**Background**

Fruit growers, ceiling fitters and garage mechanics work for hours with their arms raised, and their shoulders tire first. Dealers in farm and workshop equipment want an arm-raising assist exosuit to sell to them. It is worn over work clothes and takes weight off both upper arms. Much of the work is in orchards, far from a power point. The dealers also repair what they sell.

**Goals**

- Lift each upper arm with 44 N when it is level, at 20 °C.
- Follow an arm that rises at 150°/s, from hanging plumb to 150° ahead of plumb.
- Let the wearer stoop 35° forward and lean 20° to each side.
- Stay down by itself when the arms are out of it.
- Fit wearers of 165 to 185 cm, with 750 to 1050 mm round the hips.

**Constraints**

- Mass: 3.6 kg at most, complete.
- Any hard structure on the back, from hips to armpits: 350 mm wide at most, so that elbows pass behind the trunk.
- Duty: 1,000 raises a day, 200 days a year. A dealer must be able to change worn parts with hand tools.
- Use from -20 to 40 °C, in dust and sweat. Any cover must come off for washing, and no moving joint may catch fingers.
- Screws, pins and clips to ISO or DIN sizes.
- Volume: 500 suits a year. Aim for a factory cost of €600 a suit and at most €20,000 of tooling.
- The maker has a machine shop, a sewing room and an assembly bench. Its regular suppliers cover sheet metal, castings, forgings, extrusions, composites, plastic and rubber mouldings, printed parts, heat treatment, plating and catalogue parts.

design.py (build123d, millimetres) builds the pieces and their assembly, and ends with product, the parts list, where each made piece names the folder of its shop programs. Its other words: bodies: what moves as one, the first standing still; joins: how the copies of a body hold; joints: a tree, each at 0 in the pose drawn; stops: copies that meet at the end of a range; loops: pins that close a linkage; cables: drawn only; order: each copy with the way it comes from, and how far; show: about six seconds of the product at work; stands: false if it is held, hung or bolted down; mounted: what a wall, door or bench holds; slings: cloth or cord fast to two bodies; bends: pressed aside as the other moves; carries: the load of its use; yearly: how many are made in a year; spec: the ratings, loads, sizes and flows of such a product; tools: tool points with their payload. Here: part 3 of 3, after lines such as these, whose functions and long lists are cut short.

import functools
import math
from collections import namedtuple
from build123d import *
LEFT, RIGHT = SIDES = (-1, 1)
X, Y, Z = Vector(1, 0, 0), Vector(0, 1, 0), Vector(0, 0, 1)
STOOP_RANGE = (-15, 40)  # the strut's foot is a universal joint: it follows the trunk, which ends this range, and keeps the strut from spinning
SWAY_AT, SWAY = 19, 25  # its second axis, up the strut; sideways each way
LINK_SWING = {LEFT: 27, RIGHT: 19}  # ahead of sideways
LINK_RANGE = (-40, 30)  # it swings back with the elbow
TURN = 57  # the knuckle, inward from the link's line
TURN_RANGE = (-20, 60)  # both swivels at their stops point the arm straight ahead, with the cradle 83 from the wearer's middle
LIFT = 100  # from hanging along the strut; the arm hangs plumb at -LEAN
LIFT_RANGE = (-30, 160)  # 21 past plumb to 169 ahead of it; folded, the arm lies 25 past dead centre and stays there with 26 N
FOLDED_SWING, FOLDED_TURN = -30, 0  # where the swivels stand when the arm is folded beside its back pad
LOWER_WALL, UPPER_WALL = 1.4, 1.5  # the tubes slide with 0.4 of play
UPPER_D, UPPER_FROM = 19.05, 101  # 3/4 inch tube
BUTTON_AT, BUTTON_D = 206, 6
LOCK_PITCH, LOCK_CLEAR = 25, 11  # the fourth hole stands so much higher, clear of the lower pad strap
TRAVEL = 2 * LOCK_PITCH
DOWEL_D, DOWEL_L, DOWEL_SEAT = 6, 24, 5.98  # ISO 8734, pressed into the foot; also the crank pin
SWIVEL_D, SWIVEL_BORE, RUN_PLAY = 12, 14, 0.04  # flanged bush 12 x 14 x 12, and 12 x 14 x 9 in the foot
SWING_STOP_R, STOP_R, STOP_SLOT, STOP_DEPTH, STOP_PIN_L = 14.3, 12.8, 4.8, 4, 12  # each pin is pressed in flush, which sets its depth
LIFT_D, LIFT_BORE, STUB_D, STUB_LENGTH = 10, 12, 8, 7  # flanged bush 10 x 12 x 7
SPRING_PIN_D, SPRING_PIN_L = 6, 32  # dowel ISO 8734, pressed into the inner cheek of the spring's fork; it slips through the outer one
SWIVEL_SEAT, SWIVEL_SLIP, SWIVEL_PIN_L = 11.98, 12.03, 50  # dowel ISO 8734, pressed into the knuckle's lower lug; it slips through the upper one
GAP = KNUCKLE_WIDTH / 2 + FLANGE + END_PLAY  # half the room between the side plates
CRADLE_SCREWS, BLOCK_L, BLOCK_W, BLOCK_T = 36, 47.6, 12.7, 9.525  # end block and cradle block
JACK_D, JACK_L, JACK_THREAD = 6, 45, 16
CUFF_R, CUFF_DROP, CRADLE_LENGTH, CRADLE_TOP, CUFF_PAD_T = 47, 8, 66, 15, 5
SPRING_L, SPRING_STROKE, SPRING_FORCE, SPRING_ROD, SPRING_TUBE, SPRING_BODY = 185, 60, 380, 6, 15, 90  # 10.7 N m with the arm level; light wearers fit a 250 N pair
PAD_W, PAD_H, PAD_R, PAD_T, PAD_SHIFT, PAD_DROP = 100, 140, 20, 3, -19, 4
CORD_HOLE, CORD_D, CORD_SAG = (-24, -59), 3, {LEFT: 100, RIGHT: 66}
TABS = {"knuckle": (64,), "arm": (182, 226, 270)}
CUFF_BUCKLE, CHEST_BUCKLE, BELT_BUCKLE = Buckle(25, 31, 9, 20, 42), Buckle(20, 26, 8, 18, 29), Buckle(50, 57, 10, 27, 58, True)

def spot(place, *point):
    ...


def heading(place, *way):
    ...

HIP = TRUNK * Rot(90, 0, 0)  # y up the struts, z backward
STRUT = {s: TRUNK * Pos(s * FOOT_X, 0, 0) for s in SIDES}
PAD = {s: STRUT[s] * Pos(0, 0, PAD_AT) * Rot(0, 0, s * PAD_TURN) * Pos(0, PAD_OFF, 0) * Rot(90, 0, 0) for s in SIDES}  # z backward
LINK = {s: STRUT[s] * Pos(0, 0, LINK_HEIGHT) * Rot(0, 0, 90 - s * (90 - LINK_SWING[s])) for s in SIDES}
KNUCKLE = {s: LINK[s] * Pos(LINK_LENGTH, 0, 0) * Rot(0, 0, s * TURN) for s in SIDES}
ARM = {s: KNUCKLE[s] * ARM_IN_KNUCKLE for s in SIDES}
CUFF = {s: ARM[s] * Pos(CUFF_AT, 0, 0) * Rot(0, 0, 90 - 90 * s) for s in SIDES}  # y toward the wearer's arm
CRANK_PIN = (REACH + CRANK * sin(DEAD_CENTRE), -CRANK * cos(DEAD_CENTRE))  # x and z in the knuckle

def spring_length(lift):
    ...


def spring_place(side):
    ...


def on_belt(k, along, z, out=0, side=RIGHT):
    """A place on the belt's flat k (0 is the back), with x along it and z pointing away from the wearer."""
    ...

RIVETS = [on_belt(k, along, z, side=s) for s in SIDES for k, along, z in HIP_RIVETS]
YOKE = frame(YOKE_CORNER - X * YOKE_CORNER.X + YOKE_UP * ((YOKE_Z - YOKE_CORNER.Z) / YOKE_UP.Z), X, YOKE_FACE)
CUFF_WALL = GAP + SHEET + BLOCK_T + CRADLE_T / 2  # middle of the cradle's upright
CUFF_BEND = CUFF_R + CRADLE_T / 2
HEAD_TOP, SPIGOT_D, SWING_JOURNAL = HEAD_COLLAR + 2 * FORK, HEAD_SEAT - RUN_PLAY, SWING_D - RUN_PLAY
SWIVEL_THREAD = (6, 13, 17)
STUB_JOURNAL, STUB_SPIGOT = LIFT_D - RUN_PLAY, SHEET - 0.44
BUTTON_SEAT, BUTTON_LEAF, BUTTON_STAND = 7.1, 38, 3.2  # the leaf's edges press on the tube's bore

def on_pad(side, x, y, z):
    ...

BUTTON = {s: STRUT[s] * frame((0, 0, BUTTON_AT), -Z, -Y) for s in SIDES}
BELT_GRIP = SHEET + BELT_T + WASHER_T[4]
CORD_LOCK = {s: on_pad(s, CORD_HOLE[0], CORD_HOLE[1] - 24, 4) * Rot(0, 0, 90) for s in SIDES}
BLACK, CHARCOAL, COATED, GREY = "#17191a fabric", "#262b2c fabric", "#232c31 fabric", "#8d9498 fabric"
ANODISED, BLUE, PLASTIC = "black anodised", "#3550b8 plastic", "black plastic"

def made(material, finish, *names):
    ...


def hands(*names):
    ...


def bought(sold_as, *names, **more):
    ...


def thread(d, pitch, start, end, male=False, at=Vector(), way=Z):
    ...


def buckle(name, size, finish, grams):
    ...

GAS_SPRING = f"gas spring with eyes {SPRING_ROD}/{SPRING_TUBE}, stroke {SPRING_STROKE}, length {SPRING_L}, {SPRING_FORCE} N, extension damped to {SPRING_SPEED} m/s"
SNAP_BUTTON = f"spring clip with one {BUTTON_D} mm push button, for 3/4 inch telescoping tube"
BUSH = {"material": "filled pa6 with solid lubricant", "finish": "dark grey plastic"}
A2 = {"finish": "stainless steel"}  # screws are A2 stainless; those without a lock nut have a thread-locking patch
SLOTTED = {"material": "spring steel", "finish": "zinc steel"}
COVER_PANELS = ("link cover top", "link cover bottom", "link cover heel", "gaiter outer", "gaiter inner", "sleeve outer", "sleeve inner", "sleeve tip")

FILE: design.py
PIECES = {
    **made("fabric", BLACK, "Belt shell", "Belt pad", "Hanging loop", "Stow tab", "Cushion tape", "Cushion cover", "Cuff pad", "Cuff strap", "Cover tab", "Flap tape",
           *hands("belt strap", "hip flap", "hip lining", "chest strap")),
    **made("fabric", CHARCOAL, "Upper pad strap", "Lower pad strap", "Yoke", "Yoke facing", "Yoke strap", "Shoulder tab", "Shoulder patch", "Cover band",
           *hands("cross strap", "plate loop", "shoulder pad", "shoulder facing", *COVER_PANELS)),
    **made("fabric", COATED, "Hip cover"),
    **made("fabric", GREY, "Side tab", "Strap keeper", *hands("shoulder strap", "side strap")),
    **made("foam", "dark grey foam", "Cushion", "Link padding"),
    **made("foam", BLACK, "Lumbar pad"),  # faced with mesh
    **made("rubber NBR", "black rubber", "Buffer", "Saddle liner"),
    **made("ASA", PLASTIC, *hands("back plate")),
    **made("aluminium 5052-H32", ANODISED, "Hip plate"),
    **made("aluminium 6061-T6", ANODISED, "Lower strut", "Upper strut", "Foot plug", "Foot cross", "Link", "Side plate", "Spacer", "End block", "Spring fork", "Cradle block", "Cradle"),
    **made("aluminium 7075-T6", ANODISED, "Foot sleeve", "Strut head", "Knuckle"),
    **made("stainless steel 303", "stainless steel", "Lift stub", "Eye spacer"),
    **bought(f"hardened dowel pin {SWIVEL_D} m6 x {SWIVEL_PIN_L}, stainless steel, ISO 8734", "Swivel pin", material="stainless steel 420", finish="stainless steel", grams=43.8),
    **bought(f"hardened dowel pin {SPRING_PIN_D} m6 x {SPRING_PIN_L}, stainless steel, ISO 8734", "Spring pin", material="stainless steel 420", finish="stainless steel", grams=7),
    **bought(GAS_SPRING, "Gas spring tube", material="mild steel S235", finish="black paint", grams=53),
    **bought(GAS_SPRING, "Gas spring rod", material="steel C35", finish="chrome", grams=27),
    **bought(f"hardened dowel pin {DOWEL_D} m6 x {DOWEL_L}, steel, ISO 8734", "Foot pin", "Crank pin", material="hardened steel, 60 HRC", finish="ground steel", grams=5.33),
    **bought(SNAP_BUTTON, "Button spring", material="spring steel", finish="zinc steel", grams=2.5, flexible=True),
    **bought(SNAP_BUTTON, "Snap button", material="mild steel S235", finish="zinc steel", grams=1.2),
    **bought("flanged plain bush 6 x 8 x 6, flange 12, plastic", "Sway bush", grams=0.26, **BUSH),
    **bought("flanged plain bush 12 x 14 x 9, flange 20, plastic", "Stoop bush", grams=0.76, **BUSH),
    **bought("flanged plain bush 16 x 18 x 12, flange 24, plastic", "Swing bush", grams=1.22, **BUSH),
    **bought("flanged plain bush 12 x 14 x 12, flange 20, plastic", "Swivel bush", grams=0.94, **BUSH),
    **bought("flanged plain bush 10 x 12 x 7, flange 18, plastic", "Lift bush", grams=0.56, **BUSH),
    **bought("slotted spring pin ISO 8752 4 x 22, heavy duty", "Strut pin", grams=1.3, **SLOTTED),
    **bought("slotted spring pin ISO 8752 4 x 20, heavy duty", "Head pin", grams=1.2, **SLOTTED),
    **bought(f"slotted spring pin ISO 8752 4 x {STOP_PIN_L}, heavy duty", "Swing stop", "Turn stop", "Block pin", grams=0.7, **SLOTTED),
    **bought("ISO7380 M6x40", "Foot screw", **A2),
    **bought("ISO7040 M6", "Foot nut", **A2),
    **bought("ISO7380 M5x10", "Stub screw", **A2),
    **bought("ISO7380 M5x12", "Plate screw", **A2),
    **bought("ISO7380 M5x25", "Cradle screw", **A2),
    **bought("ISO7380 M6x12", "Head screw", **A2),
    **bought(f"ISO4026 M{JACK_D}x{JACK_L}", "Jack screw", **A2),
    **bought("ISO7089 M4", "Belt washer"),
    **bought("ISO7089 M5", "Stub washer", "Cradle washer"),
    **bought("large or penny washer ISO7093 M6, 18 x 1.6, zinc steel", "Foot washer", material="mild steel S235", finish="zinc steel", grams=2.8),
    **bought("large or penny washer M6, 25 x 1.5, zinc steel", "Head washer", material="mild steel S235", finish="zinc steel", grams=5.4),
    **bought(f"RIVET 4x{BELT_GRIP:g}", "Belt rivet"),
    **buckle("Belt buckle", BELT_BUCKLE, PLASTIC, 12.5),
    **buckle("Chest buckle", CHEST_BUCKLE, PLASTIC, 2.4),
    **buckle("Cuff buckle", CUFF_BUCKLE, BLUE, 4.2),
    **bought("socket of a side-release buckle 25 mm, acetal, blue", "Stow socket", material="pom", finish=BLUE, grams=4.2),
    **bought("ladder lock for 25 mm webbing, acetal", "Ladder lock", material="pom", finish=PLASTIC, grams=2.2),
    **bought("ladder lock for 38 mm webbing, acetal", "Cross lock", material="pom", finish=PLASTIC, grams=2.9),
    **bought("rectangular webbing ring 25 mm, wire 4", "Tab ring", material="aluminium 6061-T6", finish="aluminium", grams=3.2),
    **bought("cord lock for 3 mm cord, acetal", "Cord lock", material="pom", finish=PLASTIC, grams=1.5),  # it hangs on the cord under cables
}
END_BLOCK_THREADS = [*thread(JACK_D, 1, -BLOCK_L / 2, JACK_THREAD - BLOCK_L / 2, way=X), *(t for e in (-1, 1) for t in thread(5, 0.8, -GAP, GAP, at=X * e * CRADLE_SCREWS / 2))]
for name, threads in (("Strut head", thread(6, 1, HEAD_TOP, HEAD_TOP - SWIVEL_THREAD[1])),
                      ("Lift stub", thread(5, 0.8, STUB_SPIGOT, -STUB_LENGTH)), ("Spacer", thread(5, 0.8, -GAP, GAP)), ("End block", END_BLOCK_THREADS)):
    PIECES[name]["threads"] = threads

BUSH_SEATS = {"Stoop bush": "Foot cross", "Sway bush": "Foot cross", "Swing bush": "Link", "Swivel bush": "Link", "Lift bush": "Knuckle"}
HAND, BUCKLE_HALF = {LEFT: "left", RIGHT: "right"}, {LEFT: "plug", RIGHT: "socket"}


def of(side, name, count=1):
    """The copies of a piece on that side; the left side's come first."""
    return [f"{name}-{k + 1 + count * (side == RIGHT)}" for k in range(count)]


def one(side, name, k=0, count=1):
    return of(side, name, count)[k]


def own(side, name):
    """The copy of a piece that has a hand."""
    return f"{HAND[side].title()} {name}-1"


def copy_on(side, name):
    """A copy's full name: a name in small letters is that of a piece with a hand."""
    return name if name[-1].isdigit() else own(side, name) if name[0].islower() else one(side, name)


def locks(side):
    """Each ladder lock, with the strap that is sewn round its bar and the strap that is pulled through it."""
    straps = (("plate loop", "Yoke strap"), ("Shoulder tab", "shoulder strap"), ("Side tab", "side strap"))
    return [(lock, copy_on(side, sewn), copy_on(side, pulled)) for lock, (sewn, pulled) in zip(of(side, "Ladder lock", 3), straps)]


def body(side, name):
    return f"{HAND[side]} {name}"


def tabs(side, on=None):
    """The cover's tabs on that link, or all of them."""
    links = [link for link, places in TABS.items() for _ in places]
    return [tab for tab, link in zip(of(side, "Cover tab", len(links)), links) if on in (link, None)]


def bodies(s):
    def each(*names, count=1):
        return [copy for name in names for copy in of(s, name, count)]

    return {
        body(s, "cross"): [*each("Foot cross"), *each("Stoop bush", "Sway bush", count=2)],
        body(s, "foot"): [*each("Foot pin", "Foot plug", "Lower strut", "Upper pad strap", "Lower pad strap", "Saddle liner", "Cushion tape", "Cushion", "Cushion cover", "Cord lock"),
                          *of(s, "Strut pin", 2), own(s, "back plate"), own(s, "cross strap"), *["Cross lock-1"] * (s == LEFT)],
        body(s, "strut"): each("Upper strut", "Button spring", "Strut head", "Head pin", "Swing stop", "Head washer", "Head screw"),
        body(s, "button"): each("Snap button"),
        body(s, "link"): [*each("Link", "Cover band"), *each("Swing bush", "Swivel bush", "Link padding", count=2), own(s, "link cover top"), own(s, "link cover bottom"), own(s, "link cover heel")],
        body(s, "knuckle"): [*each("Knuckle", "Swivel pin", "Turn stop", "Crank pin"), *each("Lift bush", "Eye spacer", count=2),
                             own(s, "gaiter outer"), own(s, "gaiter inner"), *tabs(s, "knuckle")],
        body(s, "arm"): [*each("Side plate", "Lift stub", "Stub washer", "Stub screw", "Block pin", "Cradle washer", "Cradle screw", count=2), *of(s, "Plate screw", 4),
                         *each("Spring pin"), own(s, "sleeve outer"), own(s, "sleeve inner"), own(s, "sleeve tip"), *tabs(s, "arm"),
                         *each("Spacer", "Buffer", "End block", "Spring fork", "Jack screw", "Cradle block", "Cradle", "Cuff pad", "Cuff strap", "Cuff buckle socket", "Cuff buckle plug")],
        body(s, "spring tube"): each("Gas spring tube"),
        body(s, "spring rod"): each("Gas spring rod"),
    }


def joins(s):
    buckled, crossed = [("chest strap", f"Chest buckle {BUCKLE_HALF[s]}-1")], [("cross strap", "Cross lock-1")]
    sewn_on, pulled_through = (crossed, buckled) if s == LEFT else (buckled, crossed)
    pairs = {
        "sew": [("belt strap", "Belt shell-1"), ("Stow tab", "Belt shell-1"), ("Side tab", "Belt shell-1"), ("hip flap", "Hip cover-1"), ("hip lining", "Hip cover-1"),
                ("Yoke strap", "Yoke-1"), ("Shoulder tab", "Yoke-1"), ("Shoulder patch", "Shoulder tab"),
                *((sewn, "shoulder facing") for sewn in ("shoulder pad", "Shoulder tab", "shoulder strap", "side strap", "chest strap")),
                ("Cover band", "link cover top"), ("gaiter outer", "link cover top"), ("gaiter inner", "link cover top"), ("gaiter outer", "sleeve outer"), ("gaiter inner", "sleeve inner"),
                # each of these straps is sewn in a loop round a bar of the other piece
                ("Stow tab", "Stow socket"), ("Cuff strap", "Cuff buckle socket"), ("cross strap", "back plate"), ("plate loop", "back plate"),
                *sewn_on, *((sewn, lock) for lock, sewn, _ in locks(s)),
                ("hip flap", "Flap tape"), ("Flap tape", "Belt shell-1"),
                # the arm's cover is sewn along its top, and the link's along its inner side; the band and each tab are sewn to one edge of the opening and hook on the other
                ("link cover top", "link cover bottom"), ("link cover top", "link cover heel"), ("gaiter outer", "gaiter inner"), ("sleeve outer", "sleeve inner"), ("sleeve outer", "sleeve tip"),
                *((tab, cloth) for on, cloth in (("knuckle", "gaiter outer"), ("arm", "sleeve outer")) for tab in tabs(s, on))],
        "tie": [("Upper pad strap", "Lower strut"), ("Lower pad strap", "Lower strut"), ("Upper pad strap", "back plate"), ("Lower pad strap", "back plate"), ("Cuff strap", "Cradle"),
                ("Strap keeper", "side strap"), ("Stow tab", "Tab ring"),  # the ring hangs in the tab's sewn loop
                # each of these straps is wound round a bar, and its own pull pinches its tail: it is set by hand
                ("Cuff strap", "Cuff buckle plug"), ("belt strap", f"Belt buckle {BUCKLE_HALF[s]}-1"), *pulled_through, *((pulled, lock) for lock, _, pulled in locks(s))],
        "glue": [("Saddle liner", "back plate"), ("Cushion tape", "back plate"), ("Cushion cover", "Cushion"), *((foam, "link cover top") for foam in of(s, "Link padding", 2)),
                 # these lie on self-adhesive hook and loop, and pull off
                 ("Cushion", "Cushion tape"), ("Cuff pad", "Cradle"), *((foam, "Link") for foam in of(s, "Link padding", 2))],
        "press": [("Head pin", "Strut head"), ("Head pin", "Upper strut"), ("Swing stop", "Strut head"), ("Turn stop", "Knuckle"), ("Swivel pin", "Knuckle"), ("Spring pin", "Spring fork"), ("Buffer", "Spacer"),
                  *((pin, "Lower strut") for pin in of(s, "Strut pin", 2)), (one(s, "Strut pin", 0, 2), "Foot plug"),
                  ("Foot pin", "Foot plug"), *((pin, "End block") for pin in of(s, "Block pin", 2)), *zip(of(s, "Lift stub", 2), of(s, "Side plate", 2)),
                  *((sleeve, "Knuckle") for sleeve in of(s, "Eye spacer", 2)),
                  *((bush, seat) for name, seat in BUSH_SEATS.items() for bush in of(s, name, 2))],
        "clamp": [("Button spring", "Upper strut")],
    }
    return [[copy_on(s, a), copy_on(s, b), kind] for kind, listed in pairs.items() for a, b in listed]


def joints(s):
    def joint(name, kind, on, moves, at, axis, **more):
        return {"name": body(s, name), "type": kind, "on": on if on == "frame" else body(s, on), "moves": body(s, moves), "at": at, "axis": axis, **more}

    up, sideways, spring = heading(STRUT[s], 0, 0, 1), heading(ARM[s], 0, -1, 0), spring_place(s)
    # "hand" is the wearer, whose back holds the strut and whose arm moves the rest
    return [
        joint("stoop", "hinge", "frame", "cross", STRUT[s].position, -X, range=list(STOOP_RANGE), holds_by="hand"),
        joint("sway", "hinge", "cross", "foot", spot(STRUT[s], 0, 0, SWAY_AT), heading(STRUT[s], 0, s, 0), range=[-SWAY, SWAY], holds_by="hand"),
        joint("button", "slide", "strut", "button", spot(BUTTON[s], 0, 0, UPPER_D / 2), heading(BUTTON[s], 0, 0, -1), range=[0, BUTTON_STAND], holds_by=[one(s, "Button spring"), one(s, "Snap button")]),
        joint("length", "slide", "foot", "strut", spot(STRUT[s], 0, 0, BUTTON_AT), up, range=[-TRAVEL, TRAVEL], after={body(s, "button"): BUTTON_STAND},
              holds_by=[one(s, "Snap button"), one(s, "Lower strut")]),
        joint("swing", "hinge", "strut", "link", LINK[s].position, up * s, range=[end - LINK_SWING[s] for end in LINK_RANGE], holds_by="hand"),
        joint("turn", "hinge", "link", "knuckle", KNUCKLE[s].position, up * s, range=[end - TURN for end in TURN_RANGE], holds_by="hand"),
        # the free swivels follow the wearer's arm: the link swings back as the elbow comes down and passes behind the trunk
        joint("lift", "hinge", "knuckle", "arm", ARM[s].position, sideways, range=[end - LIFT for end in LIFT_RANGE], holds_by="hand",
              after={body(s, "swing"): FOLDED_SWING - LINK_SWING[s], body(s, "turn"): FOLDED_TURN - TURN}),
        joint("spring eye", "hinge", "arm", "spring tube", spring.position, sideways),
        joint("spring", "slide", "spring tube", "spring rod", spot(spring, spring_length(LIFT), 0, 0), heading(spring, 1, 0, 0),
              range=[SPRING_L - SPRING_STROKE - spring_length(LIFT), SPRING_L - spring_length(LIFT)]),
    ]


def stops(s):
    meet = {"sway": ((-SWAY, SWAY), one(s, "Foot plug"), one(s, "Foot cross")),
            "length": ((-TRAVEL, TRAVEL), one(s, "Strut pin", 1, 2), one(s, "Upper strut")),
            "swing": ([end - LINK_SWING[s] for end in LINK_RANGE], one(s, "Swing stop"), one(s, "Link")),
            "turn": ([end - TURN for end in TURN_RANGE], one(s, "Turn stop"), one(s, "Link")),
            "lift": ([end - LIFT for end in LIFT_RANGE], one(s, "Buffer"), one(s, "Knuckle"))}
    return [{"joint": body(s, name), "at": end, "between": pair} for name, (ends, *pair) in meet.items() for end in ends]


def put(copies, place, way, travel):
    return {"put": [copies] if isinstance(copies, str) else copies, "from": heading(place, *way), "travel": travel}


def fit(how, *copies):
    """Cloth and webbing have no straight way in. Harness, belt and covers are sewn at the machine first, and put on whole"""
    return [{"put": [copy], "in_place": how} for copy in copies]


def along(strap, fitting):
    """A buckle, ladder lock or ring is threaded on its strap."""
    return {"put": [fitting], "along": strap}

def strut_steps(s):
    strut, pad = STRUT[s], PAD[s]
    bushes = zip([*of(s, "Stoop bush", 2), *of(s, "Sway bush", 2)], ((s, 0, 0), (-s, 0, 0), (0, -1, 0), (0, 1, 0)))
    return [
        {"group": body(s, "cross"), "steps": [{"put": of(s, "Foot cross")}, *(put(bush, strut, way, 12) for bush, way in bushes)]},
        {"group": body(s, "upper strut"), "steps": [
            {"put": of(s, "Upper strut")},
            {"put": [one(s, "Button spring"), one(s, "Snap button")], "path": [heading(BUTTON[s], 0, 0, -BUTTON_STAND - UPPER_WALL), heading(BUTTON[s], BUTTON_AT - UPPER_FROM + BUTTON_LEAF, 0, 0)]}]},
        {"group": body(s, "strut"), "steps": [
            {"put": ["@" + body(s, "upper strut")]},
            {**put(of(s, "Lower strut"), strut, (0, 0, -1), 260), "aside": {one(s, "Snap button"): heading(BUTTON[s], 0, 0, -BUTTON_STAND)}},
            put(of(s, "Foot plug"), strut, (0, 0, -1), 35), put(of(s, "Strut pin", 2), strut, (s, 0, 0), 30),
            put("@" + body(s, "cross"), strut, (0, 0, -1), 25), put(of(s, "Foot pin"), strut, (0, -1, 0), 30), put(of(s, "Foot sleeve"), strut, (-s, 0, 0), 30)]},
        put("@" + body(s, "strut"), strut, (s, 0, 0), 30), put(one(s, "Foot washer", 0, 2), strut, (s, 0, 0), 10), put(of(s, "Foot screw"), strut, (s, 0, 0), 45),
        put(one(s, "Foot washer", 1, 2), strut, (-s, 0, 0), 14), put(of(s, "Foot nut"), strut, (-s, 0, 0), 14),
        {"group": body(s, "pad"), "steps": [{"put": [own(s, "back plate")]}, put(of(s, "Saddle liner"), pad, (0, 0, 1), 10)]},
        put("@" + body(s, "pad"), pad, (0, 0, -1), 25), *fit("wound", one(s, "Upper pad strap"), one(s, "Lower pad strap")),
        *fit("threaded", own(s, "cross strap"), own(s, "plate loop")),
    ]


def arm_steps(s):
    strut, knuckle_, arm = STRUT[s], KNUCKLE[s], ARM[s]
    outer, inner = (0, -s, 0), (0, s, 0)
    bushes, pressed = [*of(s, "Swing bush", 2), *of(s, "Swivel bush", 2)], list(zip(of(s, "Lift bush", 2), of(s, "Eye spacer", 2)))
    end_block = {"group": body(s, "end block"), "steps": [{"put": of(s, "End block")}, *(put(pin, arm, way, 15) for pin, way in zip(of(s, "Block pin", 2), (outer, inner)))]}
    between_plates = [put("@" + body(s, "end block"), arm, inner, 10), put(of(s, "Spacer"), arm, inner, 10), put(of(s, "Plate screw", 4)[:3], arm, outer, 15), put(of(s, "Buffer"), arm, inner, 30)]
    plates = [{"group": body(s, name), "steps": [
        {"put": [one(s, "Side plate", k, 2)]}, put(one(s, "Lift stub", k, 2), arm, ways[1], 10), put(one(s, "Stub washer", k, 2), arm, ways[0], 10),
        put(one(s, "Stub screw", k, 2), arm, ways[0], 15), *extra]}
        for k, (name, ways, extra) in enumerate((("outer plate", (outer, inner), between_plates), ("inner plate", (inner, outer), [])))]
    return [
        put(of(s, "Strut head"), strut, (0, 0, 1), 35), put(of(s, "Head pin"), strut, (s, 0, 0), 25), put(of(s, "Swing stop"), strut, (0, 0, -1), 15),
        {"group": body(s, "link"), "steps": [{"put": of(s, "Link")}, put(bushes[::2], strut, (0, 0, 1), 15), put(bushes[1::2], strut, (0, 0, -1), 15)]},
        put("@" + body(s, "link"), strut, (0, 0, 1), 50), put(of(s, "Head washer"), strut, (0, 0, 1), 10), put(of(s, "Head screw"), strut, (0, 0, 1), 15),
        {"group": body(s, "knuckle"), "steps": [{"put": of(s, "Knuckle")}, put(list(pressed[0]), arm, outer, 12), put(list(pressed[1]), arm, inner, 12)]},
        put("@" + body(s, "knuckle"), knuckle_, (1, 0, 0), 40), put(of(s, "Swivel pin"), strut, (0, 0, 1), 65), put(of(s, "Turn stop"), strut, (0, 0, 1), 15),
        put([one(s, "Gas spring tube"), one(s, "Gas spring rod")], spring_place(s), (-1, 0, 0), 30), put(of(s, "Crank pin"), arm, outer, 30),
        end_block, *plates, put("@" + body(s, "outer plate"), arm, outer, 35), put("@" + body(s, "inner plate"), arm, inner, 20), put(one(s, "Plate screw", 3, 4), arm, inner, 15),
        put(of(s, "Cradle block"), arm, inner, 10), put(of(s, "Cradle"), arm, inner, 10), put(of(s, "Cradle washer", 2), arm, inner, 10), put(of(s, "Cradle screw", 2), arm, inner, 30),
        # The spring's tube is pinned in at its free length, with the arm at its top stop and the fork backed off; the jack screw then squeezes it by 6.
        put(of(s, "Spring fork"), arm, (0, 0, 1), 25), put(of(s, "Spring pin"), arm, outer, 45), put(of(s, "Jack screw"), arm, (1, 0, 0), 90),
        *(put(foam, LINK[s], way, 20) for foam, way in zip(of(s, "Link padding", 2), (outer, inner))),
        *fit("opened", *(own(s, n) for n in COVER_PANELS)),
        put(tabs(s), strut, (0, 0, -1), 10), put(of(s, "Cover band"), LINK[s], (-1, -s, 0), 15), put(of(s, "Cuff pad"), arm, (0, 0, 1), 110),
        *fit("threaded", one(s, "Cuff strap")), along(one(s, "Cuff strap"), one(s, "Cuff buckle socket")), along(one(s, "Cuff strap"), one(s, "Cuff buckle plug")),
    ]


def harness_steps(s):
    return [
        {"group": body(s, "cushion"), "steps": [{"put": of(s, "Cushion")}, put(of(s, "Cushion cover"), PAD[s], (0, 0, -1), 30), put(of(s, "Cushion tape"), PAD[s], (0, 0, 1), 10)]},
        put("@" + body(s, "cushion"), PAD[s], (0, 0, -1), 10),
        *fit("threaded", one(s, "Shoulder tab"), own(s, "shoulder facing"), own(s, "shoulder pad"), one(s, "Shoulder patch"), own(s, "shoulder strap"), own(s, "side strap"), own(s, "chest strap"),
             one(s, "Yoke strap"), one(s, "Side tab"), own(s, "belt strap"), one(s, "Stow tab")),
        *(along(pulled, lock) for lock, _, pulled in locks(s)), *fit("wound", one(s, "Strap keeper")),
        along(one(s, "Stow tab"), one(s, "Stow socket")), along(one(s, "Stow tab"), one(s, "Tab ring")), put(of(s, "Cord lock"), PAD[s], (0, -1, 1), 20),
        along(own(s, "belt strap"), f"Belt buckle {BUCKLE_HALF[s]}-1"), along(own(s, "chest strap"), f"Chest buckle {BUCKLE_HALF[s]}-1"),
        put(of(s, "Flap tape"), on_belt(2, 0, 0, side=s), (0, 0, 1), 5), *fit("opened", own(s, "hip lining"), own(s, "hip flap")),
    ]


def cord(s):
    """Holds the hip cover up, from the back plate."""
    down = heading(STRUT[s], 0, 0, -1)
    return {"d": CORD_D, "finish": "black fabric", "through": [
        [body(s, "foot"), spot(on_pad(s, *CORD_HOLE, -PAD_T), 0, 0, 0), heading(PAD[s], 0, 0, 1)], [body(s, "foot"), CORD_LOCK[s].position, down],
        [body(s, "foot"), spot(HIP, s * CORD_SAG[s], 135, 0), down], ["frame", spot(HIP, s * 86, 92, 0), down]]}


def both(**moves):
    return {body(s, name): value for s in SIDES for name, value in moves.items()}


ARM_LOAD = 44  # N at each cradle

# No supply, motor, brake, sensor or board: the two gas springs store all the energy. The only cables are the two cords.
product = {
    "name": "Arm-raising assist suit",
    "yearly": 500,
    "pieces": PIECES,
    "bodies": {"frame": ["Belt shell-1", "Hip plate-1"], **bodies(LEFT), **bodies(RIGHT)},
    "joins": [["Belt pad-1", "Belt shell-1", "sew"], ["Lumbar pad-1", "Belt pad-1", "glue"], ["Hanging loop-1", "Belt shell-1", "sew"], ["Yoke facing-1", "Yoke-1", "sew"],
              *joins(LEFT), *joins(RIGHT)],
    "joints": [*joints(LEFT), *joints(RIGHT)],
    "stops": [*stops(LEFT), *stops(RIGHT)],
    "loops": [{"between": [body(s, "spring rod"), body(s, "knuckle")], "at": spot(KNUCKLE[s], CRANK_PIN[0], 0, CRANK_PIN[1]), "axis": heading(ARM[s], 0, 1, 0)} for s in SIDES],
    "slings": [["Right cross strap-1", "left foot", "right foot"], ["Hip cover-1", "left foot", "right foot"],
               *([own(s, name), body(s, "link"), body(s, "arm")] for s in SIDES for name in ("gaiter outer", "gaiter inner")),
               *([own(s, name), "frame", body(s, "foot")] for s in SIDES for name in ("hip lining", "plate loop"))],
    "bends": [*([one(s, "Button spring"), one(s, "Snap button")] for s in SIDES),
              *([own(s, cloth), part] for s in SIDES for cloth in ("link cover top", "link cover bottom") for part in (one(s, "Side plate", 1, 2), one(s, "Knuckle"))),
              *([own(s, cloth), one(s, part)] for s in SIDES for cloth in ("gaiter outer", "gaiter inner") for part in ("Gas spring tube", "Gas spring rod")),
              *([tab, part] for s in SIDES for tab in tabs(s, "knuckle") for part in (*of(s, "Side plate", 2), one(s, "Gas spring rod")))],
    "cables": [cord(s) for s in SIDES],
    "tools": [{"on": one(s, "Cradle"), "at": spot(CUFF[s], 0, CUFF_WALL + CUFF_BEND, -CUFF_DROP), "payload_kg": 4.5} for s in SIDES],  # the weight that it takes off each arm
    "order": [
        {"put": ["Belt shell-1"]}, put("Hanging loop-1", Pos(), (0, -1, 0), 20), put("Hip plate-1", Pos(), (0, -1, 0), 40),
        *(step for k, place in enumerate(RIVETS, 1) for step in (put(f"Belt washer-{k}", place, (0, 0, -1), 10), put(f"Belt rivet-{k}", place, (0, 0, 1), 15))),
        *fit("wound", "Belt pad-1"), put("Lumbar pad-1", Pos(), (0, 1, 0), 30), *strut_steps(LEFT), *strut_steps(RIGHT), along("Right cross strap-1", "Cross lock-1"),
        put("Yoke-1", YOKE, (0, 0, 1), 10), put("Yoke facing-1", YOKE, (0, 0, 1), 10),
        *arm_steps(LEFT), *arm_steps(RIGHT), *fit("opened", "Hip cover-1"), *harness_steps(LEFT), *harness_steps(RIGHT)],
    "show": [{"move": both(button=BUTTON_STAND), "seconds": 0.2}, {"move": both(length=-LOCK_PITCH), "seconds": 0.4}, {"move": both(length=0), "seconds": 0.3},
             {"move": both(button=0), "seconds": 0.2}, {"move": both(lift=-100, swing=-35, turn=-10), "seconds": 1.3}, {"move": both(lift=0, swing=0, turn=0), "seconds": 1},
             {"move": both(lift=52), "seconds": 0.8}, {"move": both(lift=0, swing=-35, turn=-45), "seconds": 1.1}, {"move": both(lift=15, swing=0, turn=0), "seconds": 1},
             {"move": both(lift=0), "seconds": 0.5}],
    "carries": [{"on": of(s, "Cradle"), "newtons": ARM_LOAD} for s in SIDES],
    "stands": False,
    "mounted": ["Belt shell-1", "Belt pad-1"],  # worn on the hips, not bolted down
    "spec": {"grams": 3200},
}
